We need a palm-sized toy quadcopter for the brand's gift range, for children of eight and up flying in the living room. It should hold its own height, because beginners crash when they have to work the throttle. It carries no camera. Plan on 200,000 a year, made for us under contract. We'd like to pay no more than 6 dollars for the craft without its handset. It must look finished without paint, and we'll want other colours next season.

Ready to fly, it must fit in 85 x 85 mm and 30 mm of height, and weigh no more than 20 g. I want 0.09 hours of hover on a charge, so a bit over five minutes, and 15 m of radio reach indoors. It charges in under an hour from the 5 V Micro-USB lead we already pack with other toys. It lives in dry rooms at 5 to 35 C. When it drifts into a flat wall, the blades mustn't touch first. Everyday knocks are 20 N head on at a corner, or 1.3 N pressing down on whatever sticks out furthest there. A fall from a 0.75 m table may spoil something cheap that a child can change without tools, but not the body. The battery must stay shut away unless you have a tool. The rotors mustn't start while the lead is in, and they must stop if something holds one. The lab will test to EN 71-1 and EN IEC 62115.

The maker is a general toy factory. It has its own toolroom, presses for plastics and sheet metal, spraying and pad printing, sewing, foam cutting, an electronics line and packing. Suppliers of motors, batteries, springs, castings, turned parts and fasteners are close by.

## Design

**What the brief asks of the craft**

Mass and hover time settle most of this toy. I aim for 16 g, which is 0.16 N of weight or 0.04 N per rotor. The knocks act on the outer corners. A 16 g craft falling 0.75 m brings 0.12 J, and something at a corner has to absorb it.

**Lift within a palm**

1. *Four direct-driven 34 mm propellers on a 36 mm square.* Neighbouring discs clear by 2 mm. At the 85 mm limit, 39 mm propellers would fit. For equal thrust, torque grows with diameter, so hover would need 0.15 x 39/34 = 0.17 mN m, against 0.2 rated. The smaller propeller keeps more margin and shortens the arms. Gearing would recover the torque, but it adds four pinions, four gears and four shafts, which works against the 6 dollar aim.

2. *Coreless 6 x 14 mm motors.*

| Each rotor | Torque |
|---|---|
| Hover, estimated at 22,500 rpm | 0.15 mN m |
| Motor, rated | 0.2 mN m |
| Motor, at stall | 0.59 mN m |

 The motor's own bearings carry the rotor, and there is no reducer. I estimate 5.8 g of thrust per rotor at 3.7 V. That is 4 x 5.8/16 = 1.45 times the weight, but only 1.2 times at the permitted 20 g, so I hold the mass down. Two rotors turn each way so that their torques cancel.

3. *PA6 propellers, pressed on.* Three flats in the bore lie on a 0.76 mm circle and grip the 0.8 mm shaft. The blades are 0.65 mm thick at the crest from 8 to 15 mm radius, which our presses can fill in nylon. Thinner blades would have less drag.

**A battery between the motors**

4. *Cell below, board above.* The motors stand from 1.8 to 15.8 mm above the floor, so there is depth to spare between them. The cell is 7.5 x 15 x 19 mm and lies at 2.5 mm. The board's underside is at 11.3 mm. With the cell on top of the board, its 19 mm length would nearly fill the 20 mm between the waist walls and leave no room there for a charge socket 5 mm deep. The cell and its tub set the waist at 22 mm. The tub's floor is closed, because vents even 1.2 mm wide would admit a pin to the pouch. It also keeps heat in, so the cell's temperature has to be tested in hover and on charge.

5. *A foam pad holds the cell.* It is 2 mm thick in a 1.3 mm gap, so it presses the cell down and still yields if the pouch swells.

**Two shells that also hold the motors**

6. *Blue ABS above, white ABS below, with 1 mm walls.* Injection moulding suits 200,000 a year, gives the colour without paint and forms the bosses, cups and snaps in one shot. Thermoformed shells would be cheap to tool, but they would need separate bosses and motor holders.

7. *Each motor is gripped at both ends.* Crush ribs on a 5.8 mm circle hold the 6 mm can in the lower cup and in the upper collar. The collar's lip stops 0.2 mm above the can, so that the shells close.

8. *Four screws and four snaps.* Snaps alone would open without a tool. The screws stand 15.3 mm from the centre, while the motors stand at 25.5 mm, so a snap loop outside each motor keeps the pod shut. The 1.4 x 6 mm screws also clamp the board and have 2.8 mm in the upper bosses.

9. *No slides in the moulds.* Core ribs meet the cavity to open the collar windows. The plug slots let the cavity reach the tops of the catches. This keeps the tools simple for the price.

**Corners that give first**

10. *Four separate PP guards, not full rings.* Rings with 1.5 mm of air and a 2 x 2 mm bar would need a 41 mm rotor pitch and make the craft 82 mm square. That fits, but each ring holds 122 x 4 = 490 mm³, or 0.44 g. Four weigh 1.8 g before spokes, against about 0.7 g for the open guards.

11. *The guard reaches 22 mm from the motor axis.* It passes the blade tip by 5 mm along the arm. With the craft level, it meets a flat wall 2.3 mm before the blades. Their tips turn about 6.4 mm higher, and 6.4 x tan 20° = 2.3 mm, so beyond about 20° of tilt the blades touch first.

12. *Two solid tongues carry the knocks.* If they alone take 1.3 N at the tip, the moment is 1.3 x 17.2 = 22 N mm. Their joint section modulus is about 1.2 mm³, so the stress is 18 MPa, against roughly 30 MPa yield for PP. A slender latch between them only keeps the guard in.

**Height, radio and safe charging**

13. *One X-shaped FR4 board, 0.8 mm thick.* Two keys locate it. It carries the controller, inertial chip, radio and barometer. Open-cell foam shields the barometer from draughts while letting pressure through.

14. *A 31 mm wire antenna under the plastic canopy.* A quarter wave at 2.4 GHz is 300/2.4/4 = 31 mm.

15. *The switch works a transistor.* Hover draws about 0.9 A, and the small slide switch is rated for 50 mA.

16. *The charger gives 0.2 A.* It works only while the cell reads 0 to 45 C. A sense line locks the motors while the lead is in. A shunt in their common return lets the controller detect a caught propeller. The charge lamp shines through a post of the lower shell's white ABS, 1 mm thick. The post fills the lamp's 1.2 mm notch in the upper shell, which would otherwise admit a pin to the pouch. How well the light shows has to be tested, and the lower shell must stay pale.

**Bought parts**

- Four motors, two for each direction
- Lithium polymer cell, 3.7 V and 100 mAh, with protection board and thermistor
- Barometer, Micro-USB socket, slide switch and antenna wire
- Four thread-forming screws

**How the pieces are made**

- Shells: two-plate moulds parted at the seam, with drafted walls.
- Guards: moulded in PP, parted at mid-bar. A gap above the latch's barb lets the cavity form the barb's top.
- Propellers: moulded in PA6, in two mirrored forms, orange and white.
- Board: etched, routed and reflowed.
- Cell pad and barometer foam: die cut, with adhesive on one face.

**Leads**

Each motor's two leads run through a 2.4 mm duct beside the can to pads on the board's tip. The cell's three leads rise through a notch in the board's front edge. All are soldered, which saves the cost and mass of plugs. No lead crosses a moving joint.

**Assembly**

1. Populate the board and solder on the socket, switch and antenna.
2. Push the motors into the lower shell one at a time, with their leads in the ducts.
3. Lay in the cell and stick on its pad.
4. Seat the board on its keys. Solder the motor leads, then the cell's last, with the switch off.
5. Stick the barometer foam in the upper shell and snap the shells together.
6. Drive the four screws from below.
7. Plug in the guards and press on the propellers, orange on the clockwise motors.

Guards and propellers change from outside. To reach a worn cell, the propellers come off first, because the upper shell can't lift past them; the rest needs a screwdriver and a soldering iron.

**Check against the brief**

| Target | Verdict |
|---|---|
| 85 x 85 x 30 mm | Met: 74.7 x 74.7 x 24.8 mm |
| 20 g | Met by estimate: 16 g; weigh the first craft |
| 0.09 h hover | To be tested: 0.1 Ah x 0.8/0.9 A = 0.089 h, so it needs slightly over 80 % of the charge |
| Holds its height | To be tested; the barometer and inertial chip are there for it |
| 15 m reach | To be tested |
| Micro-USB, under an hour | Socket met; time to be tested: 100 mAh/0.2 A = 30 min, plus the final taper |
| Dry rooms, 5 to 35 C | To be tested, with the cell's temperature in its closed tub; there are no seals |
| Flat wall before blades | Met up to about 20° of tilt, with 2.3 mm to spare when level; missed in a steeper dash |
| 1.3 N down on a corner | To be tested: 18 MPa calculated |
| 20 N head on | To be tested: a guard should fold near 30 N |
| Table fall | To be tested: at 30 N, 0.12 J takes 4 mm of travel, so the guard bends; it is the spare part. A landing on the feet or the hubs bypasses the guards, so its force on the shells and the motors' shafts must be worked out before release |
| Guard changed without tools | To be tested: it must be pulled off a square barb, which has no slope to release it. Work out the pull, and slope the barb's top if a child can't manage it |
| Battery behind a tool | Met by the four screws against opening; not yet against a thin pin, until the gate's relief has its rib |
| Locked on charge, stops when held | To be tested with the firmware |
| No paint, new colours | Met by coloured plastics, pale ones for the lower shell |
| 200,000 a year | Suited by moulding and die cutting; output to be tested |
| EN 71-1, EN IEC 62115 | Missed with the open guards, as a finger can reach the blades; the rest to be tested |
| 6 dollars | Not costed; direct drive, slide-free moulds and soldered leads serve it |

There are three more weak spots. The first two must be cured before release, and the last stays open until the thrust is known with the cure's added mass. The guards lie below the blades, so a finger or a shelf edge can still reach them. They must become the closed rings of point 10, set at blade height, which also keep the blades off a wall in a steeper dash. Their spokes and mount must be stronger, yet still give before the shell: 20 N head on, 7.6 mm above the tongues' roots, makes 152 N mm, seven times the moment in point 12. The rings and their wider pitch add mass, so the thrust margin, hover time and cell size have to be worked out again, and the blades' blow on a finger from above has to be tested. The relief for the upper shell's gate is a slot 3.2 x 0.7 mm through the lower shell's rim, level with the pouch. Where the gate's stub is trimmed short, a thin pin could pass it. A rib on the lower shell's floor, close behind the slot and reaching just above the seam, must bar the way. Thrust falls to an estimated 1.35 times the weight at 3.5 V, so climbs grow weak near the end of a charge.

The points and table above and the model that follows are still for the open guards and the relief without its rib.

design.py (build123d, millimetres) builds the pieces and their assembly, and ends with product, the parts list, where each made piece names the folder of its shop programs. Its other words: bodies: what moves as one, the first standing still; joins: how the copies of a body hold; joints: a tree, each at 0 in the pose drawn; holds_by: the pair that keeps a setting, or hand, or load; stops: copies that meet at the end of a range; cables: drawn only; order: each copy with the way it comes from, and how far; show: about six seconds of the product at work; yearly: how many are made in a year; spec: the ratings, loads, sizes and flows of such a product; drives: what moves each axis; balances: it walks, flies, swims or balances.

FILE: design.py
"""Mini toy quadcopter with altitude hold. The nose points to -y; the charge socket is at +y, the switch at -x."""
import functools
import math

from build123d import *


# ---- Layout
PITCH = 36  # between neighbouring motor axes
ARM = PITCH / math.sqrt(2)
SEAM = 9.5  # where the shells meet, above the floor
WALL = 1
DRAFT = 1.5
WAIST = 22
SIDE_R = 18.6  # the four hollow sides
SIDE_AT = WAIST / 2 + SIDE_R
ARM_END = 23.6  # the arms run into the pods

# ---- Motor: coreless 6 x 14, shaft 0.8 x 4.5
MOTOR_D, MOTOR_L = 6, 14
SHAFT_D, SHAFT_L = 0.8, 4.5
NOSE_D, NOSE_H = 2.2, 0.5
CAP_D, CAP_T, CAP_SUNK = 5.2, 1.2, 0.3
MOTOR_FOOT = 1.8
MOTOR_FACE = MOTOR_FOOT + MOTOR_L
MOTOR_PLAY = 0.2  # under the collar's lip, so that the shells close on any motor
GRIP_D, GRIP_L, GRIP_LEAD = MOTOR_D - 0.2, 1.5, 0.9  # four pointed ribs crush on each end of the can

# ---- Upper shell
CROWN = ((0, 10), (9, 8.4), (14, 7.1), (19, 6), (24, 4.9))  # radius, height above the seam
CROWN_EDGE_R, NECK_R = 2.1, 1.2  # blends along the hollow sides, and from the arms into the pods
POD_R = 4.4
SHOULDER = SEAM + 5
COLLAR_R, COLLAR_TOP, COLLAR_HOLE = 3.65, SEAM + 7.5, 4
COLLAR_BORE, COLLAR_LIP = MOTOR_D + 0.1, MOTOR_FACE + MOTOR_PLAY
COLLAR_RIB_ANGLES = (0, 100, 180, 260)  # between the windows
WINDOW_W, WINDOW_TOP, WINDOW_ANGLES = 1.6, COLLAR_TOP - 0.5, (65, 135, 225, 295)
WINDOW_R = 3.35  # the mould halves meet here, so the rim steps in by 0.3 above each window
BRACKET_W, BRACKET_OUT, BRACKET_FACE = 6.8, 6.8, 3.9  # a full wall round the slot
BRACKET_UNDER = (SEAM + 1.9, SEAM + 3.3)  # its sloping underside, at the pod and at the tip
SLOT_W, SLOT_T, SLOT_R, SLOT_LEAD, SLOT_DRAFT = 4.6, 1.8, 0.5, 0.25, 0.6  # for the guard's plug, drafted alike
LEDGE_Z, LEDGE_W = SHOULDER - 2.8, 1.5  # window in the pod's wall, whose top edge holds the guard's latch
CHEEK_OUT, CHEEK_T, CHEEK_H = 3.7, 1, 1.7  # a full wall thick so that they fill
CATCH_W, CATCH_H, CATCH_BARB, CATCH_PLAY = 3, 0.9, 0.35, 0.2
BOSS_D, PILOT_D, PILOT_L, RIB_T = 3, 1.1, 3.3, 0.9
SEAT_D, SEAT_BORE = 3.4, 1.4  # carries the barometer's foam
GATE_W, GATE_ANGLE = 2.4, 14  # its gate laps under the rim, so far round the hollow side from the switch

# ---- Lower shell
TRAY_DEPTH, TRAY_EDGE_R = 2.8, 1.8
# The tub's floor measures 15.6 x 19.7 inside, so that its walls locate the cell
TUB_W, TUB_L, TUB_R, TUB_BOTTOM, TUB_EDGE_R = 17.8, 21.9, 2, 1.5, 1.5
TUB_FLOOR = TUB_BOTTOM + WALL
RING_H, CUP_R, CUP_TOP, CUP_BOTTOM = 1.8, 4.15, 6.4, 3.2
CUP_BORE = MOTOR_D + 0.2  # clears the can
RIB_OUT, RIB_W, CROSS_Z, PIP_D = 4.6, 1.8, 0.3, 1.6
LOOP_IN, LOOP_T, LOOP_W, LOOP_GAP = 4.8, 1, 5.6, 3.4
LOOP_ROOT, LOOP_BAR = SEAM - 3.6, 1  # the legs bend about 2 % as the bar rides over the catch
LOOP_TOP = SEAM + CATCH_H + CATCH_PLAY + LOOP_BAR
DUCT_W, DUCT_OUT, DUCT_FLOOR = 2.4, 4, MOTOR_FOOT - 0.5  # one duct takes both motor leads, under the can and up its side
FUNNEL_W, FUNNEL_H, DUCT_COVER_W, DUCT_COVER_OUT = 3.8, 1.2, 4.4, 4.9  # its mouth forgives 20 degrees of the motor's turn
SCREW_R, SCREW_SEAT, SCREW_HOLE, WELL_D = 15.3, SEAM - 0.6, 1.6, 3
POST_D = 3.6  # carry the board
SCREW_D, SCREW_L, SCREW_PITCH, SCREW_HEAD_D, SCREW_HEAD_H = 1.4, 6, 0.45, 2.7, 1.15  # 2.8 mm of it in the boss
TONGUE_AT, TONGUE_T, TONGUE_L = 8.5, 1.4, 1.2  # carry the board's waist and locate the upper shell
KEY_AT, KEY_D, KEY_PLAY = 9.35, 1, 0.1  # stand on the tongues and locate the board
LAMP_R, LAMP_WINDOW = 18.3, 1
RELIEF_W, RELIEF_DEPTH = GATE_W + 0.8, 0.7  # in the rim, takes the stub of the upper shell's gate so that the seam closes

# ---- Guard
GUARD_R, GUARD_BAR, GUARD_H, GUARD_EDGE_R = 22, 2, 2, 0.5
GUARD_ANGLE, GUARD_APEX, GUARD_CORNER_R = 24, -1.8, 4  # its sides meet behind the motor axis
GUARD_ROOT_R = COLLAR_R + 0.05
# The plug: two solid tongues take the knocks, and a slender latch between them only keeps it in
PLUG_W, PLUG_T, PLUG_L = SLOT_W - 0.1, SLOT_T + 0.05, 3.4  # wedges 0.03 tight across the slot, so that the guard has no play
PLUG_LAND, PLUG_TIP_W, PLUG_TIP_T, PLUG_LEAD = 2.1, 3.7, 0.45, 1.5  # full thickness over the land; the sides lead in at 15 degrees
LATCH_W, LATCH_T, LATCH_L, LATCH_GAP = 1.2, 0.8, 3.75, 0.45
LATCH_SUNK, LATCH_BARB, LATCH_PLAY = GUARD_H / 2, 0.35, 0.2  # it springs from inside the root, and has room past its barb

# ---- Propeller; z = 0 is the end of the hub
PROP_D = 34
HUB_D, HUB_H, HUB_Z = 3.2, 8.2, MOTOR_FACE + NOSE_H + 0.3
# Three flats in the bore grip the shaft and stretch the hub by 1 %; their pin is ground to 0.01
BORE_D, BORE_GRIP = SHAFT_D + 0.1, SHAFT_D - 0.04
BORE_L = MOTOR_FACE + SHAFT_L - HUB_Z
BLADE_Z = 5.5
BLADE_CAMBER, BLADE_NOSE, BLADE_TAIL = 0.06, 0.4, 0.3  # an arched section: rise over width, and its two edges
BLADE = (  # radius, width in plan, pitch angle, and thickness, which is the least that fills in nylon
    (0.6, 2.5, 30, 0.9), (2.5, 3.1, 29, 0.8), (5, 4.1, 27, 0.7), (8, 4.8, 24, 0.65), (11, 4.9, 22, 0.65),
    (13.5, 4.4, 20, 0.65), (15.3, 3.4, 19, 0.65), (16.4, 2.3, 18, 0.55), (PROP_D / 2, 0.8, 18, 0.4))
BLADE_ANGLES = (-22.5, 43, -28, 39)  # rear left, rear right, front right, front left

# ---- Electrics
CELL_W, CELL_L, CELL_T = 15, 17, 7.5  # the bare pouch, 751517, at its largest
CELL_END_L, CELL_END_T = 2, 5  # its protection board and tape make it 19 long
PAD_T, PAD_SQUEEZE = 2, 0.7  # covers the whole pouch, holds it down on the tub's floor and lets it swell by a tenth
PAD_Z = TUB_FLOOR + CELL_T
BOARD_Z, BOARD_T, BOARD_GAP, BOARD_TIP = PAD_Z + PAD_T - PAD_SQUEEZE, 0.8, 0.25, 19.6
BOARD_TOP = BOARD_Z + BOARD_T
BARO_AT, BARO_SIZE = (-2.7, -5.6), (2.5, 2, 0.95)
FOAM_W, FOAM_T, FOAM_SQUEEZE, FOAM_CORNER_R = 3.5, 2.5, 0.7, 0.8  # squeezed by over a quarter on the barometer
FOAM_Z = BOARD_TOP + BARO_SIZE[2] - FOAM_SQUEEZE
SOCKET_Y, SOCKET_SIZE, SOCKET_FLARE = 7.95, (7.5, 5, 2.45), 0.6  # USB Micro-B; the plug's grip stays outside the shell
SOCKET_MOUTH = (6.9, 3.5, 1.85)  # USB Micro-B: width, depth and height of the opening
SOCKET_SLOT, SOCKET_SLOT_SIZE, SOCKET_HOLE, SOCKET_HOLE_D = (3.5, 0.35), (0.6, 1.3), (2.5, -2.35), 0.85  # for its four legs
SWITCH_AT, SWITCH_SIZE, SWITCH_TRAVEL = 8.1, (6.7, 2.6, 1.4), 1.5
PEG_PITCH, PEG_D, PEG_L, PEG_HOLE = 3, 0.75, 0.5, 0.9  # the switch's locating pegs
LEVER_W, LEVER_L, LEVER_H = 1.3, 2.5, 0.8
SWITCH_SILL = BOARD_TOP - 0.2  # carries the lower shell's gate, whose scar stays clear of the lever; the keys end level with it
CHARGE_LAMP = (9.2, 4)  # under the board beside the switch: out from the middle, and along that side
PORTS = (  # notches in the canopy: side, place along it, width, top, and top of the lower shell's sill in the notch
    (90, 0, 8.4, BOARD_TOP + 3, BOARD_TOP - 0.5),  # charge socket
    (180, 0, 3.4, BOARD_TOP + 1.4, SWITCH_SILL),  # switch
    (180, -CHARGE_LAMP[1], 1.2, BOARD_Z, BOARD_Z - 0.1))  # charge lamp, which shines through its sill
ANTENNA_D, ANTENNA_L, ANTENNA_R, ANTENNA_RISE, ANTENNA_BEND, ANTENNA_START = 0.5, 31, 8.6, 2.6, 1.5, -30
ANTENNA_HOLE = 0.6
LEAD_D, LEAD_SIDE, LEAD_OUT = 0.4, 0.48, 1
MOTOR_PAD_R, MOTOR_PAD_SIZE = 18.4, (1.5, 0.7)  # on top of each arm's tip, outside the screw
CELL_LEAD_D, CELL_PAD, SENSE_PAD = 0.7, (4, -8.6), (0, -7.4)  # on top of the board
NOTCH_W, NOTCH_AT = 3.4, 8.4  # the cell's three leads rise through the board's front edge

UP = (Align.CENTER, Align.CENTER, Align.MIN)
DOWN = (Align.CENTER, Align.CENTER, Align.MAX)


def lean(height, angle=DRAFT):
    """How far a drafted wall moves over that height."""
    return height * math.tan(math.radians(angle))


def on_arms(radius):
    """One place on each arm, x pointing outward: rear left, rear right, front right, front left."""
    return PolarLocations(radius, 4, 45)


def level(z):
    return Plane.XY.offset(z)


def hollow_sides(wall, way):
    """The four drafted cones that take the sides out of a shell above (1) or below (-1) the seam."""
    with BuildPart() as sides:
        with Locations(Location((0, 0, SEAM - 2 * way), (90 - 90 * way, 0, 0))):
            with PolarLocations(SIDE_AT, 4):
                Cone(SIDE_R + wall - lean(2), SIDE_R + wall + lean(12), 14, align=UP)
    return sides.part


def guard_wedge(inset=0.0):
    """The sector between the guard's straight sides."""
    apex = GUARD_APEX + inset / math.sin(math.radians(GUARD_ANGLE))
    half = (GUARD_R + 1 - apex) * math.tan(math.radians(GUARD_ANGLE))
    with BuildSketch() as wedge:
        Polygon((apex, 0), (GUARD_R + 1, -half), (GUARD_R + 1, half), align=None)
    return wedge.sketch


def crush_rib(length=GRIP_L):
    """A square-edged crest along z on x = 0, with a lead-in at its top."""
    root = CUP_BORE - GRIP_D
    with BuildPart() as rib:
        with BuildSketch():
            Polygon((0, 0), (root, -root), (root, root), align=None)
        extrude(amount=length + GRIP_LEAD)
        split(bisect_by=Plane((0, 0, length), z_dir=(GRIP_LEAD, 0, -root)))
    return rib.part


def in_wall(side, along):
    """A place in the wall of one hollow side, x pointing outward."""
    return Locations(Rot(0, 0, side) * Pos(WAIST / 2 - WALL / 2, along))


def at_gate():
    """The outer edge of the seam at the upper shell's gate, x pointing outward."""
    return Pos(-SIDE_AT, 0, SEAM) * Rot(0, 0, 180 - GATE_ANGLE) * Pos(-SIDE_R, 0)


# ---------------------------------------------------------------- Upper shell
def canopy(wall=0.0):
    """The crowned X of the upper shell; with a wall, the room inside it."""
    crown = [(r, SEAM + h - wall) for r, h in CROWN]
    rim, base = crown[-1][0], SEAM - wall
    with BuildPart() as dome:
        with BuildSketch(Plane.XZ.rotated((0, 0, 45))):
            with BuildLine():
                Spline(*crown, tangents=((1, 0), (1, -0.22)))
                Polyline(crown[-1], (rim, base), (0, base), crown[0])
            make_face()
        revolve()
        add(hollow_sides(wall, 1), mode=Mode.SUBTRACT)
        top = dome.faces().filter_by(GeomType.REVOLUTION)[0]
        fillet(top.edges().sort_by(SortBy.LENGTH)[-4:], CROWN_EDGE_R - wall)
    return dome.part


def plug_slot():
    """Takes the guard's plug, and lets the mould reach the top of the catch."""
    middle = (BRACKET_FACE + SLOT_T / 2, 0)
    with BuildPart() as slot:
        with BuildSketch(level(SHOULDER)):
            with Locations(middle):
                RectangleRounded(SLOT_T, SLOT_W, SLOT_R)
        extrude(amount=SEAM + CATCH_H - SHOULDER, taper=SLOT_DRAFT)
        for z, wider in ((SHOULDER - 0.4, -0.02), (SHOULDER, SLOT_LEAD)):  # lead-in
            with BuildSketch(level(z)):
                with Locations(middle):
                    RectangleRounded(SLOT_T + wider, SLOT_W + 2 * wider, SLOT_R + wider)
        loft()
    return slot.part


def window_rays(width):
    with BuildSketch() as rays:
        for angle in WINDOW_ANGLES:
            Rectangle(POD_R + 1, width, rotation=angle, align=(Align.MIN, Align.CENTER))
    return rays.sketch


@functools.cache
def upper_pod():
    """Barrel, collar, guard bracket and catch of one pod, about the motor axis."""
    with BuildPart() as bracket:
        with BuildSketch(level(SEAM)) as plan:
            with Locations((BRACKET_OUT / 2, 0)):
                Rectangle(BRACKET_OUT, BRACKET_W)
            fillet(plan.vertices().group_by(Axis.X)[-1], SLOT_R + WALL)
        extrude(amount=SHOULDER - SEAM, taper=DRAFT)
        with BuildSketch(Plane.XZ):
            Polygon((BRACKET_FACE, SEAM), (BRACKET_OUT, SEAM), (BRACKET_OUT, BRACKET_UNDER[1]),
                    (BRACKET_FACE, BRACKET_UNDER[0]), align=None)
        extrude(amount=BRACKET_W, both=True, mode=Mode.SUBTRACT)
    with BuildPart() as pod:
        with BuildSketch(Plane.XZ.rotated((0, 0, 180))) as profile:
            Polygon((0, SEAM), (POD_R, SEAM), (POD_R - lean(SHOULDER - SEAM), SHOULDER), (COLLAR_R, SHOULDER),
                    (COLLAR_R - lean(COLLAR_TOP - SHOULDER), COLLAR_TOP), (COLLAR_HOLE / 2, COLLAR_TOP),
                    (COLLAR_HOLE / 2, COLLAR_LIP), (0, COLLAR_LIP), align=None)
            fillet(profile.vertices().group_by(Axis.Y)[-1].sort_by(Axis.X)[-1], 0.25)
            fillet(profile.vertices().sort_by(Axis.X)[-2], 0.3)
        revolve()
        add(bracket.part)
        with BuildSketch(level(SHOULDER)):  # cheeks beside the guard's root
            add(guard_wedge(-CHEEK_T - 0.05))
            add(guard_wedge(-0.05), mode=Mode.SUBTRACT)
            with Locations((CHEEK_OUT / 2, 0)):
                Rectangle(CHEEK_OUT, BRACKET_W - 2 * lean(SHOULDER - SEAM), mode=Mode.INTERSECT)
            Circle(COLLAR_R - 0.3, mode=Mode.SUBTRACT)
        extrude(amount=CHEEK_H)
        with BuildSketch(Plane.XZ):  # catch, with its ramp below
            Polygon((BRACKET_FACE - 0.2, SEAM), (LOOP_IN + 0.15, SEAM), (LOOP_IN + CATCH_BARB, SEAM + 0.4),
                    (LOOP_IN + CATCH_BARB, SEAM + CATCH_H), (BRACKET_FACE - 0.2, SEAM + CATCH_H), align=None)
        extrude(amount=CATCH_W / 2, both=True)
        add(plug_slot(), mode=Mode.SUBTRACT)
        with BuildSketch(level(SHOULDER)):  # outer half of the windows
            add(window_rays(WINDOW_W))
            Circle(WINDOW_R - 0.04, mode=Mode.SUBTRACT)
        extrude(amount=COLLAR_TOP - SHOULDER, mode=Mode.SUBTRACT)
    return pod.part


@functools.cache
def upper_pod_room():
    """The motor's bore, with four grooves that break out of the collar as its windows."""
    with BuildPart() as room:
        with BuildSketch(level(SEAM - WALL)):
            add(window_rays(WINDOW_W + 0.1))
        extrude(amount=WINDOW_TOP - SEAM + WALL, taper=0.6)
        with BuildSketch(level(SEAM - WALL)):  # the way into the arm
            Polygon((0, 0), (-POD_R, POD_R), (-POD_R, -POD_R), align=None)
        extrude(amount=SHOULDER - SEAM - 0.4)
        with BuildSketch(Plane.XZ):
            Polygon((MOTOR_D / 2 - 0.4, SEAM - WALL), (WINDOW_R + lean(SHOULDER - SEAM + WALL, 0.6), SEAM - WALL),
                    (WINDOW_R - lean(WINDOW_TOP - SHOULDER, 0.6), WINDOW_TOP), (MOTOR_D / 2 - 0.4, WINDOW_TOP), align=None)
        revolve(mode=Mode.INTERSECT)
        bore_r = COLLAR_BORE / 2 + lean(COLLAR_LIP - SEAM, 0.6)
        with BuildSketch(Plane.XZ):
            Polygon((0, SEAM - WALL), (bore_r + 0.2, SEAM - WALL), (bore_r + 0.2, SEAM), (bore_r, SEAM + 0.4),
                    (COLLAR_BORE / 2, COLLAR_LIP), (0, COLLAR_LIP), align=None)
        revolve()
        with Locations(*[Rot(0, 0, angle) * Location((GRIP_D / 2, 0, COLLAR_LIP), (180, 0, 0)) for angle in COLLAR_RIB_ANGLES]):
            add(crush_rib(), mode=Mode.SUBTRACT)
        with Locations((0, 0, LEDGE_Z)):  # a fifth groove breaks into the slot, and ends as the ledge for the guard's latch
            Box(BRACKET_FACE + 0.1, LEDGE_W, LEDGE_Z - SEAM + WALL, align=(Align.MIN, Align.CENTER, Align.MAX))
    return room.part


@functools.cache
def upper_outside():
    with BuildPart() as outside:
        add(canopy())
        with on_arms(ARM):
            add(upper_pod())
        corners = outside.edges().filter_by(GeomType.ELLIPSE).group_by(Axis.Z)[0]  # where the arms meet the pods
        fillet(corners, NECK_R)
    return outside.part


@functools.cache
def upper_room():
    with BuildPart() as boss:  # screw boss, tied to both walls of the arm
        with Locations((0, 0, BOARD_TOP)):
            Cone(BOSS_D / 2, BOSS_D / 2 + lean(6, 1), 6, align=UP)
        with BuildSketch(level(BOARD_TOP + 0.4)):
            Rectangle(RIB_T, 2 * BOSS_D)
        extrude(amount=5, taper=-0.6)
    with BuildPart() as room:
        add(canopy(WALL))
        with on_arms(ARM):
            add(upper_pod_room())
        with on_arms(SCREW_R):
            add(boss.part, mode=Mode.SUBTRACT)
        with Locations((0, 0, BOARD_TOP)):
            with on_arms(SCREW_R):  # pilots; they end in the sloping roof, so that the screws' tips stay clear of it
                Cylinder(PILOT_D / 2, PILOT_L, align=UP)
                Cone(PILOT_D / 2 + 0.2, PILOT_D / 2, 0.3, align=UP)
        with BuildSketch(level(FOAM_Z + FOAM_T)):
            with Locations(BARO_AT):
                Circle(SEAT_D / 2)
                Circle(SEAT_BORE / 2, mode=Mode.SUBTRACT)
        extrude(amount=5.2, taper=-0.6, mode=Mode.SUBTRACT)
        for side, along, width, top, _ in PORTS:
            with BuildSketch(level(top)):
                with in_wall(side, along):
                    Rectangle(3 * WALL, width)
            extrude(amount=SEAM - WALL - top, taper=-3)
    return room.part


def make_upper_shell():
    with BuildPart() as shell:
        add(upper_outside())
        add(upper_room(), mode=Mode.SUBTRACT)
    return shell.part


# ---------------------------------------------------------------- Lower shell
def tray(wall=0.0):
    """The shallow X of the lower shell; with a wall, the room inside it."""
    with BuildPart() as dish:
        with Locations((0, 0, SEAM - TRAY_DEPTH + wall)):
            Cylinder(ARM_END, TRAY_DEPTH, align=UP)
        add(hollow_sides(wall, -1), mode=Mode.SUBTRACT)
        fillet(dish.faces().sort_by(Axis.Z)[0].edges().sort_by(SortBy.LENGTH)[-4:], TRAY_EDGE_R - wall)
    return dish.part


def tub(wall=0.0):
    """The battery tub; with a wall, the room inside it."""
    with BuildPart() as box:
        with BuildSketch(level(SEAM)):
            RectangleRounded(TUB_W - 2 * wall, TUB_L - 2 * wall, TUB_R - wall)
        extrude(amount=TUB_BOTTOM + wall - SEAM, taper=1)
        fillet(box.faces().sort_by(Axis.Z)[0].edges(), TUB_EDGE_R - wall)
    return box.part


def loop_front():
    """The snap loop as seen from outside: two legs and a bar, drafted from the seam."""
    half, gap, bar = LOOP_W / 2, LOOP_GAP / 2, LOOP_TOP - LOOP_BAR
    with BuildPart() as front:
        with BuildSketch(Plane.YZ) as outline:
            side = [(gap, bar), (gap + lean(bar - LOOP_ROOT, 1), LOOP_ROOT), (half - lean(SEAM - LOOP_ROOT, 1), LOOP_ROOT),
                    (half, SEAM), (half - lean(LOOP_TOP - SEAM, 1), LOOP_TOP)]
            Polygon(*side, *[(-y, z) for y, z in reversed(side)], align=None)
            fillet(outline.vertices().group_by(Axis.Y)[-1], 0.8)
        extrude(amount=LOOP_IN + 2 * LOOP_T)
    return front.part


def loop_side():
    """The snap loop from the side: a knee, the springy leg, and a lead-in that rides over the catch."""
    out, knee = LOOP_IN + LOOP_T, LOOP_ROOT + LOOP_BAR
    with BuildPart() as side:
        with BuildSketch(Plane.XZ) as outline:
            Polygon((2, LOOP_ROOT), (out - lean(SEAM - LOOP_ROOT, 1), LOOP_ROOT), (out, SEAM), (out - lean(LOOP_TOP - SEAM, 0.6), LOOP_TOP),
                    (LOOP_IN + 0.3, LOOP_TOP), (LOOP_IN, LOOP_TOP - 0.5), (LOOP_IN - lean(LOOP_TOP - knee, 0.6), knee), (2, knee), align=None)
            fillet(outline.vertices().group_by(Axis.Y)[0].sort_by(Axis.X)[-1], 0.9)
        extrude(amount=LOOP_W, both=True)
    return side.part


@functools.cache
def lower_pod():
    """Ring, cup, ribbed foot and snap loop of one pod, about the motor axis."""
    with BuildPart() as loop:
        add(loop_side())
        add(loop_front(), mode=Mode.INTERSECT)
    with BuildPart() as pod:
        with BuildSketch(Plane.XZ.rotated((0, 0, 180))):
            Polygon((0, SEAM), (0, CUP_BOTTOM), (CUP_R - lean(CUP_TOP - CUP_BOTTOM), CUP_BOTTOM), (CUP_R, CUP_TOP),
                    (POD_R - lean(RING_H), SEAM - RING_H), (POD_R, SEAM), align=None)
        revolve()
        for angle, inner in ((0, DUCT_COVER_OUT + 0.2), (90, RIB_OUT)):  # four ribs, which meet below the motor as a cross
            with BuildPart(mode=Mode.PRIVATE) as rib:
                with BuildSketch(level(SEAM)):
                    with Locations(((RIB_OUT - inner) / 2, 0)):
                        RectangleRounded(RIB_OUT + inner, RIB_W, 0.5, rotation=angle)
                extrude(amount=CROSS_Z - SEAM, taper=0.7)
                fillet(rib.faces().sort_by(Axis.Z)[0].edges(), 0.3)
            add(rib.part)
        Cone(PIP_D / 2 - 0.1, PIP_D / 2, CROSS_Z + 0.4, align=UP)
        fillet(pod.faces().sort_by(Axis.Z)[0].edges(), 0.2)
        with BuildSketch(level(SEAM - WALL)):  # cover of the lead duct
            with Locations((-DUCT_COVER_OUT / 2, 0)):
                RectangleRounded(DUCT_COVER_OUT, DUCT_COVER_W, 1)
        extrude(amount=CUP_BOTTOM - SEAM + WALL, taper=0.7)
        add(loop.part)
    return pod.part


@functools.cache
def lower_pod_room():
    with BuildPart() as room:
        bore_r = CUP_BORE / 2 + lean(SEAM - MOTOR_FOOT, 0.6)
        with BuildSketch(Plane.XZ):
            Polygon((0, MOTOR_FOOT), (CUP_BORE / 2, MOTOR_FOOT), (bore_r, SEAM - 0.3), (bore_r + 0.2, SEAM), (0, SEAM), align=None)
        revolve()
        with Locations((0, 0, MOTOR_FOOT)):
            with PolarLocations(GRIP_D / 2, 4, 45):  # on the cup's wall, between the ribs of the foot
                add(crush_rib(CUP_BOTTOM - MOTOR_FOOT + GRIP_L), mode=Mode.SUBTRACT)
        with BuildSketch(level(DUCT_FLOOR)):
            with Locations((-DUCT_OUT, 0)):
                RectangleRounded(DUCT_OUT - LEAD_OUT + LEAD_D, DUCT_W, 0.3, align=(Align.MIN, Align.CENTER))
        extrude(amount=SEAM - DUCT_FLOOR, taper=-0.6)
        for z, width in ((SEAM - FUNNEL_H, DUCT_W), (SEAM, FUNNEL_W)):
            with BuildSketch(level(z)):
                Rectangle(bore_r + 0.1, width, align=(Align.MAX, Align.CENTER))
        loft()
    return room.part


@functools.cache
def lower_outside():
    with BuildPart() as outside:
        add(tray())
        add(tub())
        with on_arms(ARM):
            add(lower_pod())
        with BuildSketch(level(SEAM)):
            with on_arms(SCREW_R):
                Circle(POST_D / 2)
        extrude(amount=BOARD_Z - SEAM, taper=1)
        with Locations((0, 0, SEAM)):
            with PolarLocations(TONGUE_AT + TONGUE_T / 2, 2):
                Box(TONGUE_T, TONGUE_L, BOARD_Z - SEAM, align=UP)
        with Locations((0, 0, BOARD_Z)):  # keys, tapered to lead the board in
            with PolarLocations(KEY_AT, 2):
                Cone(KEY_D / 2, KEY_D / 2 - 0.1, SWITCH_SILL - BOARD_Z, align=UP)
        for side, along, width, _, sill in PORTS:  # sills close the notches below socket and switch, and fill the lamp's
            with BuildSketch(level(SEAM)):
                with PolarLocations(SIDE_AT, 1, side):
                    Circle(SIDE_R + WALL - 0.02)
                    Circle(SIDE_R, mode=Mode.SUBTRACT)
                with in_wall(side, along):
                    Rectangle(3 * WALL, width - 0.1, mode=Mode.INTERSECT)
            extrude(amount=sill - SEAM)
        with Locations((WALL / 2 - WAIST / 2, 0, SEAM)):  # under the switch, tongue and key are one with the sill
            for inner, width, top in ((TONGUE_AT, TONGUE_L, BOARD_Z), (KEY_AT, RIB_T, SWITCH_SILL)):
                Box(WAIST / 2 - WALL / 2 - inner, width, top - SEAM, align=(Align.MIN, Align.CENTER, Align.MIN))
        with Locations((0, 0, SCREW_SEAT)):
            with on_arms(SCREW_R):
                Cone(WELL_D / 2 + lean(3), WELL_D / 2, 3, align=DOWN, mode=Mode.SUBTRACT)
                Cylinder(SCREW_HOLE / 2, BOARD_Z - SCREW_SEAT, align=UP, mode=Mode.SUBTRACT)
        with Locations((0, 0, SEAM - TRAY_DEPTH + WALL)):
            with on_arms(LAMP_R + 0.2):
                Cone(LAMP_WINDOW / 2 + lean(2, 3), LAMP_WINDOW / 2, 2, align=DOWN, mode=Mode.SUBTRACT)
    return outside.part


@functools.cache
def lower_room():
    with BuildPart() as room:
        add(tray(WALL))
        with Locations((0, 0, SEAM)):
            with on_arms(SCREW_R):  # bulkheads round the screw wells
                Box(WELL_D + 2 * WALL - 0.2, 10, 10, mode=Mode.SUBTRACT)
            with PolarLocations(TONGUE_AT + TONGUE_T, 2):  # feet of the tongues
                Box(2 * TONGUE_T, TONGUE_L, 10, mode=Mode.SUBTRACT)
        add(tub(WALL))
        with on_arms(ARM):
            add(lower_pod_room())
        with BuildSketch(Plane(at_gate())):  # relief in the rim
            with Locations((-WALL / 2, 0)):
                Rectangle(2 * WALL, RELIEF_W)
        extrude(amount=-RELIEF_DEPTH, taper=3)
    return room.part


def make_lower_shell():
    with BuildPart() as shell:
        add(lower_outside())
        add(lower_room(), mode=Mode.SUBTRACT)
    return shell.part


# ---------------------------------------------------------------- Guard and propellers
def guard_plug():
    """Two tongues, tapered to find the slot and to clear the snap loop below it."""
    out, half, top = BRACKET_FACE + SLOT_T, PLUG_W / 2, GUARD_H / 2
    face = out - PLUG_T
    with BuildPart() as plug:
        with BuildSketch(level(top)):
            with Locations((out - PLUG_T / 2, 0)):
                RectangleRounded(PLUG_T, PLUG_W, SLOT_R)
        extrude(amount=-PLUG_L - top, taper=SLOT_DRAFT)
        with BuildSketch(Plane.XZ):
            Polygon((face - 1, top), (face - 1, -PLUG_L + 2.5), (face + SLOT_LEAD, -PLUG_L), (face + SLOT_LEAD + PLUG_TIP_T, -PLUG_L),
                    (out, -PLUG_LAND), (out + 1, -PLUG_LAND), (out + 1, top), align=None)
        extrude(amount=PLUG_W, both=True, mode=Mode.INTERSECT)
        with BuildSketch(Plane.YZ):
            Polygon((PLUG_TIP_W / 2, -PLUG_L), (half, -PLUG_L), (half, PLUG_LEAD - PLUG_L), align=None)
            mirror(about=Plane.YZ)
        extrude(amount=out + 1, mode=Mode.SUBTRACT)
        Box(3 * out, LATCH_W + 2 * LATCH_GAP, 2 * PLUG_L, align=DOWN, mode=Mode.SUBTRACT)
    return plug.part


def make_guard():
    """About the motor axis; z = 0 is the face that lies on the bracket."""
    with BuildSketch() as opening:
        add(guard_wedge(GUARD_BAR))
        Circle(GUARD_R - GUARD_BAR, mode=Mode.INTERSECT)
        fillet(opening.vertices().group_by(Axis.X)[-1], GUARD_CORNER_R - GUARD_BAR)
        with Locations((BRACKET_FACE + SLOT_T, 0)):
            Rectangle(GUARD_R, GUARD_R, align=(Align.MIN, Align.CENTER), mode=Mode.INTERSECT)
        fillet(opening.vertices().group_by(Axis.X)[0], 0.4)
    with BuildPart() as guard:
        with BuildSketch() as plan:
            add(guard_wedge())
            Circle(GUARD_R, mode=Mode.INTERSECT)
            fillet([v for v in plan.vertices() if abs(v.Y) > 1], GUARD_CORNER_R)
            add(opening.sketch, mode=Mode.SUBTRACT)
        extrude(amount=GUARD_H)
        fillet(guard.edges().filter_by(Plane.XY), GUARD_EDGE_R)
        add(guard_plug())
        Cylinder(GUARD_ROOT_R, 3 * GUARD_H, mode=Mode.SUBTRACT)
        with Locations((0, 0, LATCH_SUNK)):  # frees the latch
            Box(BRACKET_FACE + LATCH_T + LATCH_GAP, LATCH_W + 2 * LATCH_GAP, GUARD_H,
                align=(Align.MIN, Align.CENTER, Align.MAX), mode=Mode.SUBTRACT)
        Box(2 * BRACKET_FACE, LATCH_W, 3 * GUARD_H, mode=Mode.SUBTRACT)  # lets the mould reach the barb from above
        with BuildSketch(Plane.XZ):  # latch; its square barb points at the motor
            ledge, barb = LEDGE_Z - SHOULDER - LATCH_PLAY, BRACKET_FACE - LATCH_BARB
            Polygon((BRACKET_FACE, LATCH_SUNK), (BRACKET_FACE, ledge), (barb, ledge), (barb, ledge - 0.15), (BRACKET_FACE + 0.05, -LATCH_L),
                    (BRACKET_FACE + 0.35, -LATCH_L), (BRACKET_FACE + LATCH_T - 0.2, ledge), (BRACKET_FACE + LATCH_T, LATCH_SUNK), align=None)
        extrude(amount=LATCH_W / 2, both=True)
    return guard.part


def mean_line(width, angle, hand):
    """Leading edge, crest and trailing edge of a blade's section; the leading edge is the high one."""
    rise = width / 2 * math.tan(math.radians(angle))
    return (-hand * width / 2, BLADE_Z + rise), (0, BLADE_Z + BLADE_CAMBER * width), (hand * width / 2, BLADE_Z - rise)


def blade_section(radius, width, angle, thickness, hand):
    """A thin arched aerofoil, hollow underneath."""
    top, under = ([(y, z + way * t / 2) for (y, z), t in zip(mean_line(width, angle, hand), (BLADE_NOSE, thickness, BLADE_TAIL))]
                  for way in (1, -1))
    with BuildSketch(Plane.YZ.offset(radius)) as section:
        with BuildLine():
            ThreePointArc(*top)
            Line(top[-1], under[-1])
            ThreePointArc(*reversed(under))
            Line(under[0], top[0])
        make_face()
    return section.sketch


def propeller(hand):
    """Hand 1 lifts when it turns clockwise seen from above, -1 anticlockwise."""
    with BuildPart() as blade:
        loft([blade_section(*row, hand) for row in BLADE])
    band = (BLADE_Z - 1.1, BLADE_Z + 1.1)
    with BuildPart() as prop:
        with BuildSketch(Plane.YZ) as hub:
            Polygon((0, 0), (HUB_D / 2 - lean(band[0]), 0), (HUB_D / 2, band[0]), (HUB_D / 2, band[1]),
                    (HUB_D / 2 - 0.1, HUB_H), (0, HUB_H), align=None)
            fillet(hub.vertices().group_by(Axis.Y)[-1].sort_by(Axis.X)[-1], 1)
        revolve()
        with PolarLocations(0, 2):
            add(blade.part)
        with BuildSketch():  # the shaft's end stops on the floor of the bore
            Circle(BORE_D / 2)
            RegularPolygon(BORE_GRIP / 2, 3, major_radius=False, mode=Mode.INTERSECT)
        extrude(amount=BORE_L, mode=Mode.SUBTRACT)
        Cone(BORE_D / 2 + 0.15, BORE_GRIP / 2 - 0.05, 0.4, align=UP, mode=Mode.SUBTRACT)
    return prop.part


def make_propeller_cw():
    return propeller(1)


def make_propeller_ccw():
    """The white pair is the mirror image of the orange, so that the rotors' torques cancel."""
    return propeller(-1)


# ---------------------------------------------------------------- Board and foam
def antenna_path():
    """Up from its pad, then round the inside of the canopy; z = 0 is the top of the board."""
    start = Vector(ANTENNA_R, 0, ANTENNA_RISE).rotate(Axis.Z, ANTENNA_START)
    ahead = Vector(0, -1, 0).rotate(Axis.Z, ANTENNA_START)
    knee = start - ahead * ANTENNA_BEND - Vector(0, 0, ANTENNA_BEND)
    foot = Vector(knee.X, knee.Y, -BOARD_T)
    sweep_angle = math.degrees((ANTENNA_L - (knee - foot).length - math.pi / 2 * ANTENNA_BEND) / ANTENNA_R)
    with BuildLine() as path:
        Line(foot, knee)
        TangentArc(knee, start, tangent=(0, 0, 1))
        ThreePointArc(start, start.rotate(Axis.Z, -sweep_angle / 2), start.rotate(Axis.Z, -sweep_angle))
    return path.wire(), foot


def make_main_board():
    with BuildPart() as board:
        with BuildSketch() as plan:
            Rectangle(2 * BOARD_TIP, 2 * BOARD_TIP, rotation=45)
            with PolarLocations(SIDE_AT, 4):
                Circle(SIDE_R + WALL + BOARD_GAP, mode=Mode.SUBTRACT)
            fillet(plan.vertices(), 0.5)
            with PolarLocations(KEY_AT + 1, 2):
                SlotCenterToCenter(2, KEY_D + 2 * KEY_PLAY, mode=Mode.SUBTRACT)
            with Locations((0, -NOTCH_AT - 2)):
                RectangleRounded(NOTCH_W, 4, 0.5, mode=Mode.SUBTRACT)
            for way in (1, -1):
                with Locations((-SWITCH_AT, way * PEG_PITCH / 2)):
                    Circle(PEG_HOLE / 2, mode=Mode.SUBTRACT)
                with Locations((way * SOCKET_SLOT[0], SOCKET_Y + SOCKET_SLOT[1])):
                    SlotOverall(*reversed(SOCKET_SLOT_SIZE), rotation=90, mode=Mode.SUBTRACT)
                with Locations((way * SOCKET_HOLE[0], SOCKET_Y + SOCKET_HOLE[1])):
                    Circle(SOCKET_HOLE_D / 2, mode=Mode.SUBTRACT)
            with on_arms(SCREW_R):
                Circle(SCREW_HOLE / 2, mode=Mode.SUBTRACT)
            foot = antenna_path()[1]
            with Locations((foot.X, foot.Y)):
                Circle(ANTENNA_HOLE / 2, mode=Mode.SUBTRACT)
        extrude(amount=BOARD_T)
    return board.part


def foam_block(width, length, thickness):
    with BuildPart() as block:
        with BuildSketch():
            RectangleRounded(width, length, FOAM_CORNER_R)
        extrude(amount=thickness)
    return block.part


def make_cell_pad():
    return foam_block(CELL_W, CELL_L, PAD_T)


def make_barometer_foam():
    return foam_block(FOAM_W, FOAM_W, FOAM_T)


# ---------------------------------------------------------------- Bought parts
def make_motor_can():
    """The front face lies on z = 0."""
    with BuildPart() as can:
        Cylinder(MOTOR_D / 2, MOTOR_L, align=DOWN)
        fillet(can.edges().group_by(Axis.Z)[-1], 0.4)
        chamfer(can.edges().group_by(Axis.Z)[0], 0.1)
        Cylinder(NOSE_D / 2, NOSE_H, align=UP)
        with Locations((0, 0, -MOTOR_L)):
            Cylinder(CAP_D / 2, CAP_SUNK + CAP_T, align=UP, mode=Mode.SUBTRACT)
        with Locations((0, 0, NOSE_H)):
            Cylinder(SHAFT_D / 2 + 0.02, MOTOR_L - 2, align=DOWN, mode=Mode.SUBTRACT)
    return can.part


def make_motor_cap():
    """Plastic brush cap, in the can's coordinates."""
    with BuildPart() as cap:
        with Locations((0, 0, CAP_SUNK - MOTOR_L)):
            Cylinder(CAP_D / 2, CAP_T, align=UP)
    return cap.part


def make_motor_shaft():
    with BuildPart() as shaft:
        with Locations((0, 0, SHAFT_L)):
            Cylinder(SHAFT_D / 2, SHAFT_L - NOSE_H + MOTOR_L - 2.05, align=DOWN)
        chamfer(shaft.edges().group_by(Axis.Z)[-1], 0.1)
    return shaft.part


def make_cell():
    """The pouch; its lower face lies on z = 0, and the middle of the whole pack on the axis."""
    with BuildPart() as pouch:
        with Locations((0, CELL_END_L / 2, 0)):
            Box(CELL_W, CELL_L, CELL_T, align=UP)
        fillet(pouch.edges(), 1.3)
    return pouch.part


def make_cell_end():
    """The cell's tabs, protection board and thermistor under tape."""
    with BuildPart() as end:
        with Locations((0, -CELL_L / 2, CELL_T / 2)):
            Box(CELL_W - 2, CELL_END_L, CELL_END_T)
        fillet(end.faces().sort_by(Axis.Y)[0].edges(), 0.6)
    return end.part


def make_barometer():
    with BuildPart() as chip:
        Box(*BARO_SIZE, align=UP)
        with Locations((0.7, 0.4, BARO_SIZE[2])):
            Hole(0.15, 0.3)  # pressure port
    return chip.part


def make_charge_socket():
    """USB Micro-B; the mouth looks along +y, and four legs of its steel shell are soldered through the board."""
    width, depth, height = SOCKET_SIZE
    mouth_w, mouth_l, mouth_h = SOCKET_MOUTH
    front = Plane((0, depth / 2, height / 2), x_dir=(1, 0, 0), z_dir=(0, -1, 0))
    with BuildPart() as socket:
        with BuildSketch(front) as shell:
            Rectangle(width, height)
            chamfer(shell.vertices().group_by(Axis.Y)[0], 0.3)
        extrude(amount=depth)
        extrude(socket.faces().sort_by(Axis.Y)[-1], amount=SOCKET_FLARE, taper=-20)
        with BuildSketch(front.offset(-SOCKET_FLARE)) as mouth:
            Rectangle(mouth_w, mouth_h)
            chamfer(mouth.vertices().group_by(Axis.Y)[0], 0.75)
            with Locations((0, 0.35)):
                Rectangle(5, 0.6, mode=Mode.SUBTRACT)  # tongue with the contacts
        extrude(amount=SOCKET_FLARE + mouth_l, mode=Mode.SUBTRACT)
        with BuildSketch(front.offset(-SOCKET_FLARE)):
            Rectangle(5.2, 1.4)
        extrude(amount=SOCKET_FLARE + 0.8, mode=Mode.SUBTRACT)
        for way in (1, -1):
            with Locations(*[(way * x, y, 0.3) for x, y in (SOCKET_SLOT, SOCKET_HOLE)]):
                Box(0.25, 0.6, BOARD_T + 0.3, align=DOWN)
        with Locations((0, -depth / 2, 0)):
            with GridLocations(0.65, 0, 5, 1):
                Box(0.25, 0.8, 0.15, align=UP)  # solder tails
    return socket.part


def make_switch_case():
    """Stands on the board, whose face is z = 0; the lever leaves along +y."""
    width, depth, height = SWITCH_SIZE
    with BuildPart() as case:
        Box(width, depth, height, align=UP)
        with Locations((0, 0, height / 2)):
            Box(3 + SWITCH_TRAVEL, depth - 1, LEVER_H + 0.06, mode=Mode.SUBTRACT)
            Box(LEVER_W + SWITCH_TRAVEL + 0.2, depth, LEVER_H + 0.06, align=(Align.CENTER, Align.MIN, Align.CENTER), mode=Mode.SUBTRACT)
        with GridLocations(PEG_PITCH, 0, 2, 1):
            Cylinder(PEG_D / 2, PEG_L, align=DOWN)
        with Locations(*[(x, -depth / 2, 0) for x in (2.25, -0.75, -2.25)]):
            Box(0.4, 1.6, 0.15, align=UP)  # solder tails
    return case.part


def make_switch_slider():
    depth, height = SWITCH_SIZE[1:]
    with BuildPart() as slider:
        with Locations((0, 0, height / 2)):
            Box(3, depth - 1.06, LEVER_H)
            Box(LEVER_W, depth / 2 + LEVER_L, LEVER_H, align=(Align.CENTER, Align.MIN, Align.CENTER))
        fillet(slider.edges().filter_by(Axis.Z).group_by(Axis.Y)[-1], 0.3)
    return slider.part


def make_antenna():
    path, foot = antenna_path()
    with BuildPart() as wire:
        with BuildSketch(Plane(foot)):
            Circle(ANTENNA_D / 2)
        sweep(path=path)
    return wire.part


def make_screw():
    """Thread-forming pan head screw with a blunt end; the shank points to -z."""
    with BuildPart() as screw:
        Cylinder(SCREW_HEAD_D / 2, SCREW_HEAD_H, align=UP)
        fillet(screw.edges().group_by(Axis.Z)[-1], 0.5)
        Cylinder(SCREW_D / 2, SCREW_L, align=DOWN)
        chamfer(screw.edges().group_by(Axis.Z)[0], 0.2)
        for angle in (0, 90):  # cross recess
            with BuildSketch(Plane.XZ.rotated((0, 0, angle))):
                Polygon((-0.8, SCREW_HEAD_H), (-0.25, 0.35), (0.25, 0.35), (0.8, SCREW_HEAD_H), align=None)
            extrude(amount=0.17, both=True, mode=Mode.SUBTRACT)
    return screw.part

# ---------------------------------------------------------------- Assembly
PODS = on_arms(ARM).locations
CCW_PODS, CW_PODS = PODS[0::2], PODS[1::2]
ROTORS = (  # name, hand, copy, pod
    ("rear left", "CCW", 1, PODS[0]), ("rear right", "CW", 1, PODS[1]),
    ("front right", "CCW", 2, PODS[2]), ("front left", "CW", 2, PODS[3]))

if __name__ == "__main__":
    can, cap, shaft, guard, screw = make_motor_can(), make_motor_cap(), make_motor_shaft(), make_guard(), make_screw()
    orange, white = make_propeller_cw(), make_propeller_ccw()
    hubs = [Location(pod.position + Vector(0, 0, HUB_Z), (0, 0, angle)) for pod, angle in zip(PODS, BLADE_ANGLES)]
    motor = Location((0, 0, MOTOR_FACE))
    assembly = Compound(children=[
        Location((0, 0, 0)) * make_lower_shell(),  # Lower shell-1
        Location((0, 0, 0)) * make_upper_shell(),  # Upper shell-1
        *[pod * Location((0, 0, SHOULDER)) * guard for pod in PODS],  # Guard
        *[hub * orange for hub in hubs[1::2]],  # Propeller CW
        *[hub * white for hub in hubs[0::2]],  # Propeller CCW
        *[pod * motor * can for pod in CW_PODS],  # Motor CW can
        *[pod * motor * cap for pod in CW_PODS],  # Motor CW cap
        *[pod * motor * shaft for pod in CW_PODS],  # Motor CW shaft
        *[pod * motor * can for pod in CCW_PODS],  # Motor CCW can
        *[pod * motor * cap for pod in CCW_PODS],  # Motor CCW cap
        *[pod * motor * shaft for pod in CCW_PODS],  # Motor CCW shaft
        Location((0, 0, BOARD_Z)) * make_main_board(),  # Main board-1
        Location((*BARO_AT, BOARD_TOP)) * make_barometer(),  # Barometer-1
        Location((*BARO_AT, FOAM_Z)) * make_barometer_foam(),  # Barometer foam-1
        Location((0, SOCKET_Y, BOARD_TOP)) * make_charge_socket(),  # Charge socket-1
        Location((-SWITCH_AT, 0, BOARD_TOP), (0, 0, 90)) * make_switch_case(),  # Switch case-1
        Location((-SWITCH_AT, -SWITCH_TRAVEL / 2, BOARD_TOP), (0, 0, 90)) * make_switch_slider(),  # Switch slider-1
        Location((0, 0, BOARD_TOP)) * make_antenna(),  # Antenna-1
        Location((0, CELL_END_L / 2, PAD_Z)) * make_cell_pad(),  # Cell pad-1
        Location((0, 0, TUB_FLOOR)) * make_cell(),  # Cell-1
        Location((0, 0, TUB_FLOOR)) * make_cell_end(),  # Cell end-1
        *[place * Location((0, 0, SCREW_SEAT), (180, 0, 0)) * screw for place in on_arms(SCREW_R).locations],  # Screw
    ])


def motor_lead(pod, side, colour):
    """From the brush cap under the can's rim, up the duct, and in a slack bow down to its pad on the board's tip."""
    bend, rise, under = 3 * LEAD_D, LEAD_D / 2 - DUCT_OUT, DUCT_FLOOR + LEAD_D / 2
    way = (((-LEAD_OUT, MOTOR_FOOT + CAP_SUNK), (-1, -1)),
           ((rise + bend, under), (-1, 0)),
           ((rise, under + bend), (0, 1)),
           ((rise, BOARD_TOP), (0, 1)),
           ((rise - bend, BOARD_TOP + bend), (-1, 0)),
           ((MOTOR_PAD_R - ARM, BOARD_TOP + LEAD_D / 2), (-1, -0.4)))
    turn = Rotation(pod.orientation)
    return {"d": LEAD_D, "finish": f"{colour} plastic", "through": [
        ["frame", (pod * Pos(x, side * LEAD_SIDE, z)).position, (turn * Pos(dx, 0, dz)).position] for (x, z), (dx, dz) in way]}


def cell_lead(pad, d, colour):
    """From the taped end up through the board's notch, and in a bow over to its pad on top."""
    x, y = pad[0] / 4, -NOTCH_AT - CELL_LEAD_D
    toward = Vector(pad[0] - x, pad[1] - y).normalized()
    return {"d": d, "finish": f"{colour} plastic", "through": [
        ["frame", [x, y, TUB_FLOOR + (CELL_T + CELL_END_T) / 2], [0, 0, 1]],
        ["frame", [x, y, BOARD_Z + BOARD_T / 2], toward * 0.3 + Vector(0, 0, 1)],
        ["frame", [*pad, BOARD_TOP + d / 2], toward - Vector(0, 0, 0.7)]]}


LEAD_COLOURS = {"CW": ("red", "blue"), "CCW": ("white", "black")}
MOTOR_NAME = "coreless motor 6 x 14, shaft 0.8, 3.7 V, 35000 rpm at 0.38 A, 1 A stall, {}"
CELL_NAME = ("lithium polymer pouch cell 751517, 3.7 V, 100 mAh, 30C, 2C charge, with protection board, 10k NTC thermistor "
             "and three leads, 7.5 x 15 x 19 over all")
SWITCH_NAME = "slide switch SPDT MK-12C02-G025, surface mount with pegs, long 2.5 mm lever, 1.5 mm travel, 12 V 50 mA"
WHITE = "#e4e4e7 plastic"


def motor_parts(hand):
    return [f"Motor {hand} {part}" for part in ("can", "cap", "shaft")]


def spin(turns):
    return {name: 360 * turns * (1 if hand == "CCW" else -1) for name, hand, _, _ in ROTORS}


product = {
    "name": "Mini toy quadcopter",
    "yearly": 200000,
    "pieces": {
        "Upper shell": {"folder": "upper_shell", "material": "ABS", "finish": "#1a7fa8 plastic"},
        "Lower shell": {"folder": "lower_shell", "material": "ABS", "finish": WHITE},
        "Guard": {"folder": "guard", "material": "PP", "finish": WHITE},
        "Propeller CW": {"folder": "propeller_cw", "material": "PA6", "finish": "#ff7d1e plastic"},
        "Propeller CCW": {"folder": "propeller_ccw", "material": "PA6", "finish": WHITE},
        "Main board": {"folder": "main_board", "material": "FR4", "finish": "green"},
        "Cell pad": {"folder": "cell_pad", "material": "foam", "finish": "black foam"},
        "Barometer foam": {"folder": "barometer_foam", "material": "foam", "finish": "dark grey foam"},
        **{name: {"bought": MOTOR_NAME.format(hand), "material": material, "finish": finish, "grams": grams}
           for hand in ("CW", "CCW") for name, material, finish, grams in zip(
               motor_parts(hand), ("steel", "PA6", "stainless steel"), ("blackened steel", "#2aa6c4 plastic", "steel"), (1.28, 0.05, 0.07))},
        "Cell": {"bought": CELL_NAME, "material": "foil pouch, lithium polymer", "finish": "silver foil", "grams": 3},
        "Cell end": {"bought": CELL_NAME, "material": "circuit board under polyimide tape", "finish": "#d99a1c plastic", "grams": 0.3},
        "Barometer": {"bought": "barometric pressure sensor BMP280, 3 V", "material": "steel lid on laminate", "finish": "nickel", "grams": 0.01},
        "Charge socket": {"bought": "USB Micro-B socket Molex 105017-0001, through-hole shell legs, 30 V 1.8 A, 10000 matings",
                          "material": "stainless steel", "finish": "nickel", "grams": 0.2},
        "Switch case": {"bought": SWITCH_NAME, "material": "steel", "finish": "nickel", "grams": 0.06},
        "Switch slider": {"bought": SWITCH_NAME, "material": "PA6", "finish": "black plastic", "grams": 0.01},
        "Antenna": {"bought": "antenna wire 2.4 GHz, insulated, 0.5 x 31", "material": "copper wire in pvc", "finish": "white plastic", "grams": 0.02},
        "Screw": {"bought": f"thread-forming screw for plastics PB {SCREW_D} x {SCREW_L}, pan head, cross recess, blunt end",
                  "material": "steel", "finish": "nickel", "grams": 0.1,
                  "threads": [{"male": True, "d": SCREW_D, "pitch": -SCREW_PITCH, "from": [0, 0, 0], "to": [0, 0, -SCREW_L]}]},
    },
    "bodies": {
        "frame": ["Lower shell-1"],
        **{f"{name} rotor": [f"Motor {hand} shaft-{n}", f"Propeller {hand}-{n}"] for name, hand, n, _ in ROTORS},
        "slider": ["Switch slider-1"],
    },
    "joins": [
        # Only the straight crush ribs touch the cans; the drafted bores clear them
        *[[f"Motor {hand} can-{n}", shell, "press"] for _, hand, n, _ in ROTORS for shell in ("Lower shell-1", "Upper shell-1")],
        *[[f"Propeller {hand}-{n}", f"Motor {hand} shaft-{n}", "press"] for _, hand, n, _ in ROTORS],
        # The guards' tongues sit tight in their slots, and the latch keeps them from working out
        *[[f"Guard-{n}", "Upper shell-1", "snap"] for n in (1, 2, 3, 4)],
        ["Upper shell-1", "Lower shell-1", "snap"],
        *[[part, "Main board-1", "solder"] for part in ("Barometer-1", "Charge socket-1", "Switch case-1", "Antenna-1")],
        ["Cell pad-1", "Cell-1", "glue"], ["Barometer foam-1", "Upper shell-1", "glue"],
    ],
    "joints": [
        *[{"name": name, "type": "hinge", "on": "frame", "moves": f"{name} rotor",
           "at": pod.position + Vector(0, 0, MOTOR_FACE), "axis": [0, 0, 1]} for name, _, _, pod in ROTORS],
        # Off as drawn; toward +y the slider joins its common pin to pin 1, and its own detent keeps it there
        {"name": "power", "type": "slide", "on": "frame", "moves": "slider", "at": [-SWITCH_AT, 0, BOARD_TOP + SWITCH_SIZE[2] / 2],
         "axis": [0, 1, 0], "range": [0, SWITCH_TRAVEL], "holds_by": ["Switch case-1", "Switch slider-1"]},
    ],
    "stops": [{"joint": "power", "at": at, "between": ["Switch slider-1", "Switch case-1"]} for at in (0, SWITCH_TRAVEL)],
    # 3.7 ohm and 0.63 mN m for each ampere above 0.05 A of friction: rated at 0.38 A, peak at the 1 A of stall.
    # By calculation, hover takes 22500 rpm and 0.15 mN m. With 0.27 ohm in the cell and its protection, full throttle gives
    # 27000 rpm, 0.4 A a motor and 1.45 times the weight in thrust at 3.7 V; 1.7 times on a full cell, 1.35 at 3.5 V.
    "drives": [{"joint": name, "by": [f"Motor {hand} can-{n}", f"Motor {hand} shaft-{n}"], "rated": 0.0002, "peak": 0.00059,
                "speed": 35000 * 6, "brake": False} for name, hand, n, _ in ROTORS],
    "balances": True,
    # Rails
    #   VBAT  3.7 V from the cell, 3 A at most (30C); its two leads and its thermistor's are soldered to the pads BT1
    #   VM    3.7 V behind the high-side transistor Q5, which the power switch SW1 works: 0.9 A in hover, 1.9 A at most in flight;
    #         off cuts all drives
    #   +3V0  3.0 V from the regulator U5, 40 mA: controller U1, inertial chip U2, radio U3, barometer U4
    #   VUSB  5 V from the USB socket J1. The charger U6 gives the cell 0.2 A, whether the craft is on or off, but only while the
    #         thermistor in the cell reads 0 to 45 C and its timer runs; the lamp D9 burns until the cell is full.
    # Drives: rear left M1 by Q1, rear right M2 by Q2, front right M3 by Q3, front left M4 by Q4; each has two leads,
    #   a flyback diode and a low-side transistor for 5 A against 1 A at stall. There are no brakes or encoders.
    #   All four return through the shunt R19. The controller holds their sum under 2.5 A, and stops them when it stays
    #   0.2 A above what the throttles ask for half a second, as it does when a propeller is caught.
    # Inputs: U2 and U4 on I2C, U3 on SPI with the antenna at J2, cell voltage and motor current on the controller's ADC,
    #   and PLUGGED, which locks the motors while the charging lead is in.
    "cables": [
        *[motor_lead(pod, side, colour) for _, hand, _, pod in ROTORS for side, colour in zip((1, -1), LEAD_COLOURS[hand])],
        cell_lead((-CELL_PAD[0], CELL_PAD[1]), CELL_LEAD_D, "red"), cell_lead(CELL_PAD, CELL_LEAD_D, "black"),
        cell_lead(SENSE_PAD, LEAD_D, "yellow"),
    ],
    "order": [
        {"put": ["Lower shell-1"]},
        # One motor at a time, its leads still free and laid into the duct ahead of it
        *[{"put": [f"{part}-{n}" for part in motor_parts(hand)], "from": [0, 0, 1], "travel": 14} for _, hand, n, _ in ROTORS],
        {"put": ["Cell-1", "Cell end-1"], "from": [0, 0, 1], "travel": 14},
        {"put": ["Cell pad-1"], "from": [0, 0, 1], "travel": 8},
        {"group": "electronics", "steps": [
            {"put": ["Main board-1"]},
            {"put": ["Barometer-1", "Charge socket-1"], "from": [0, 0, 1], "travel": 8},
            {"put": ["Switch case-1", "Switch slider-1"], "from": [0, 0, 1], "travel": 8},
            {"put": ["Antenna-1"], "from": [0, 0, 1], "travel": 8}]},
        # With the board on its keys, all leads are soldered from above: first the motors', last the cell's, with the switch off
        {"put": ["@electronics"], "from": [0, 0, 1], "travel": 15},
        {"group": "canopy", "steps": [
            {"put": ["Upper shell-1"]},
            {"put": ["Barometer foam-1"], "from": [0, 0, -1], "travel": 10}]},
        {"put": ["@canopy"], "from": [0, 0, 1], "travel": 20},
        {"put": [f"Screw-{n}" for n in (1, 2, 3, 4)], "from": [0, 0, -1], "travel": 18},
        {"put": [f"Guard-{n}" for n in (1, 2, 3, 4)], "from": [0, 0, 1], "travel": 12},
        {"put": [f"Propeller {hand}-{n}" for _, hand, n, _ in ROTORS], "from": [0, 0, 1], "travel": 10},
    ],
    "show": [
        {"move": {"power": SWITCH_TRAVEL}, "seconds": 0.6},
        {"light": True, "seconds": 0.4},
        {"move": spin(1), "seconds": 1.2},
        {"move": spin(12), "seconds": 3.8, "steady": True},
    ],
    "spec": {
        "grams": 16, "size": [75, 75, 25],
        "volts": 3.7, "watts": 3.3, "run_hours": 0.09,  # in hover
        # Everyday knocks: on a guard's tip from above, and head on at a walking pace. A fall onto a guard bends it, at about
        # 3.5 N on the tip or 30 N head on; it is the spare part, and pulls out to be changed. The last load is the most
        # that its tongues can lever onto the shell's bracket before they give.
        "loads": [*[{"on": "Guard-1", "newtons": newtons, "way": way, "at": (PODS[0] * Pos(GUARD_R, 0, SHOULDER + GUARD_H / 2)).position}
                    for newtons, way in ((1.3, [0, 0, -1]), (20, [-1, -1, 0]))],
                  {"on": "Upper shell-1", "newtons": 35, "way": [1, 1, 0],
                   "at": (PODS[0] * Pos(BRACKET_FACE + SLOT_T, 0, SHOULDER - WALL)).position}],
    },
}
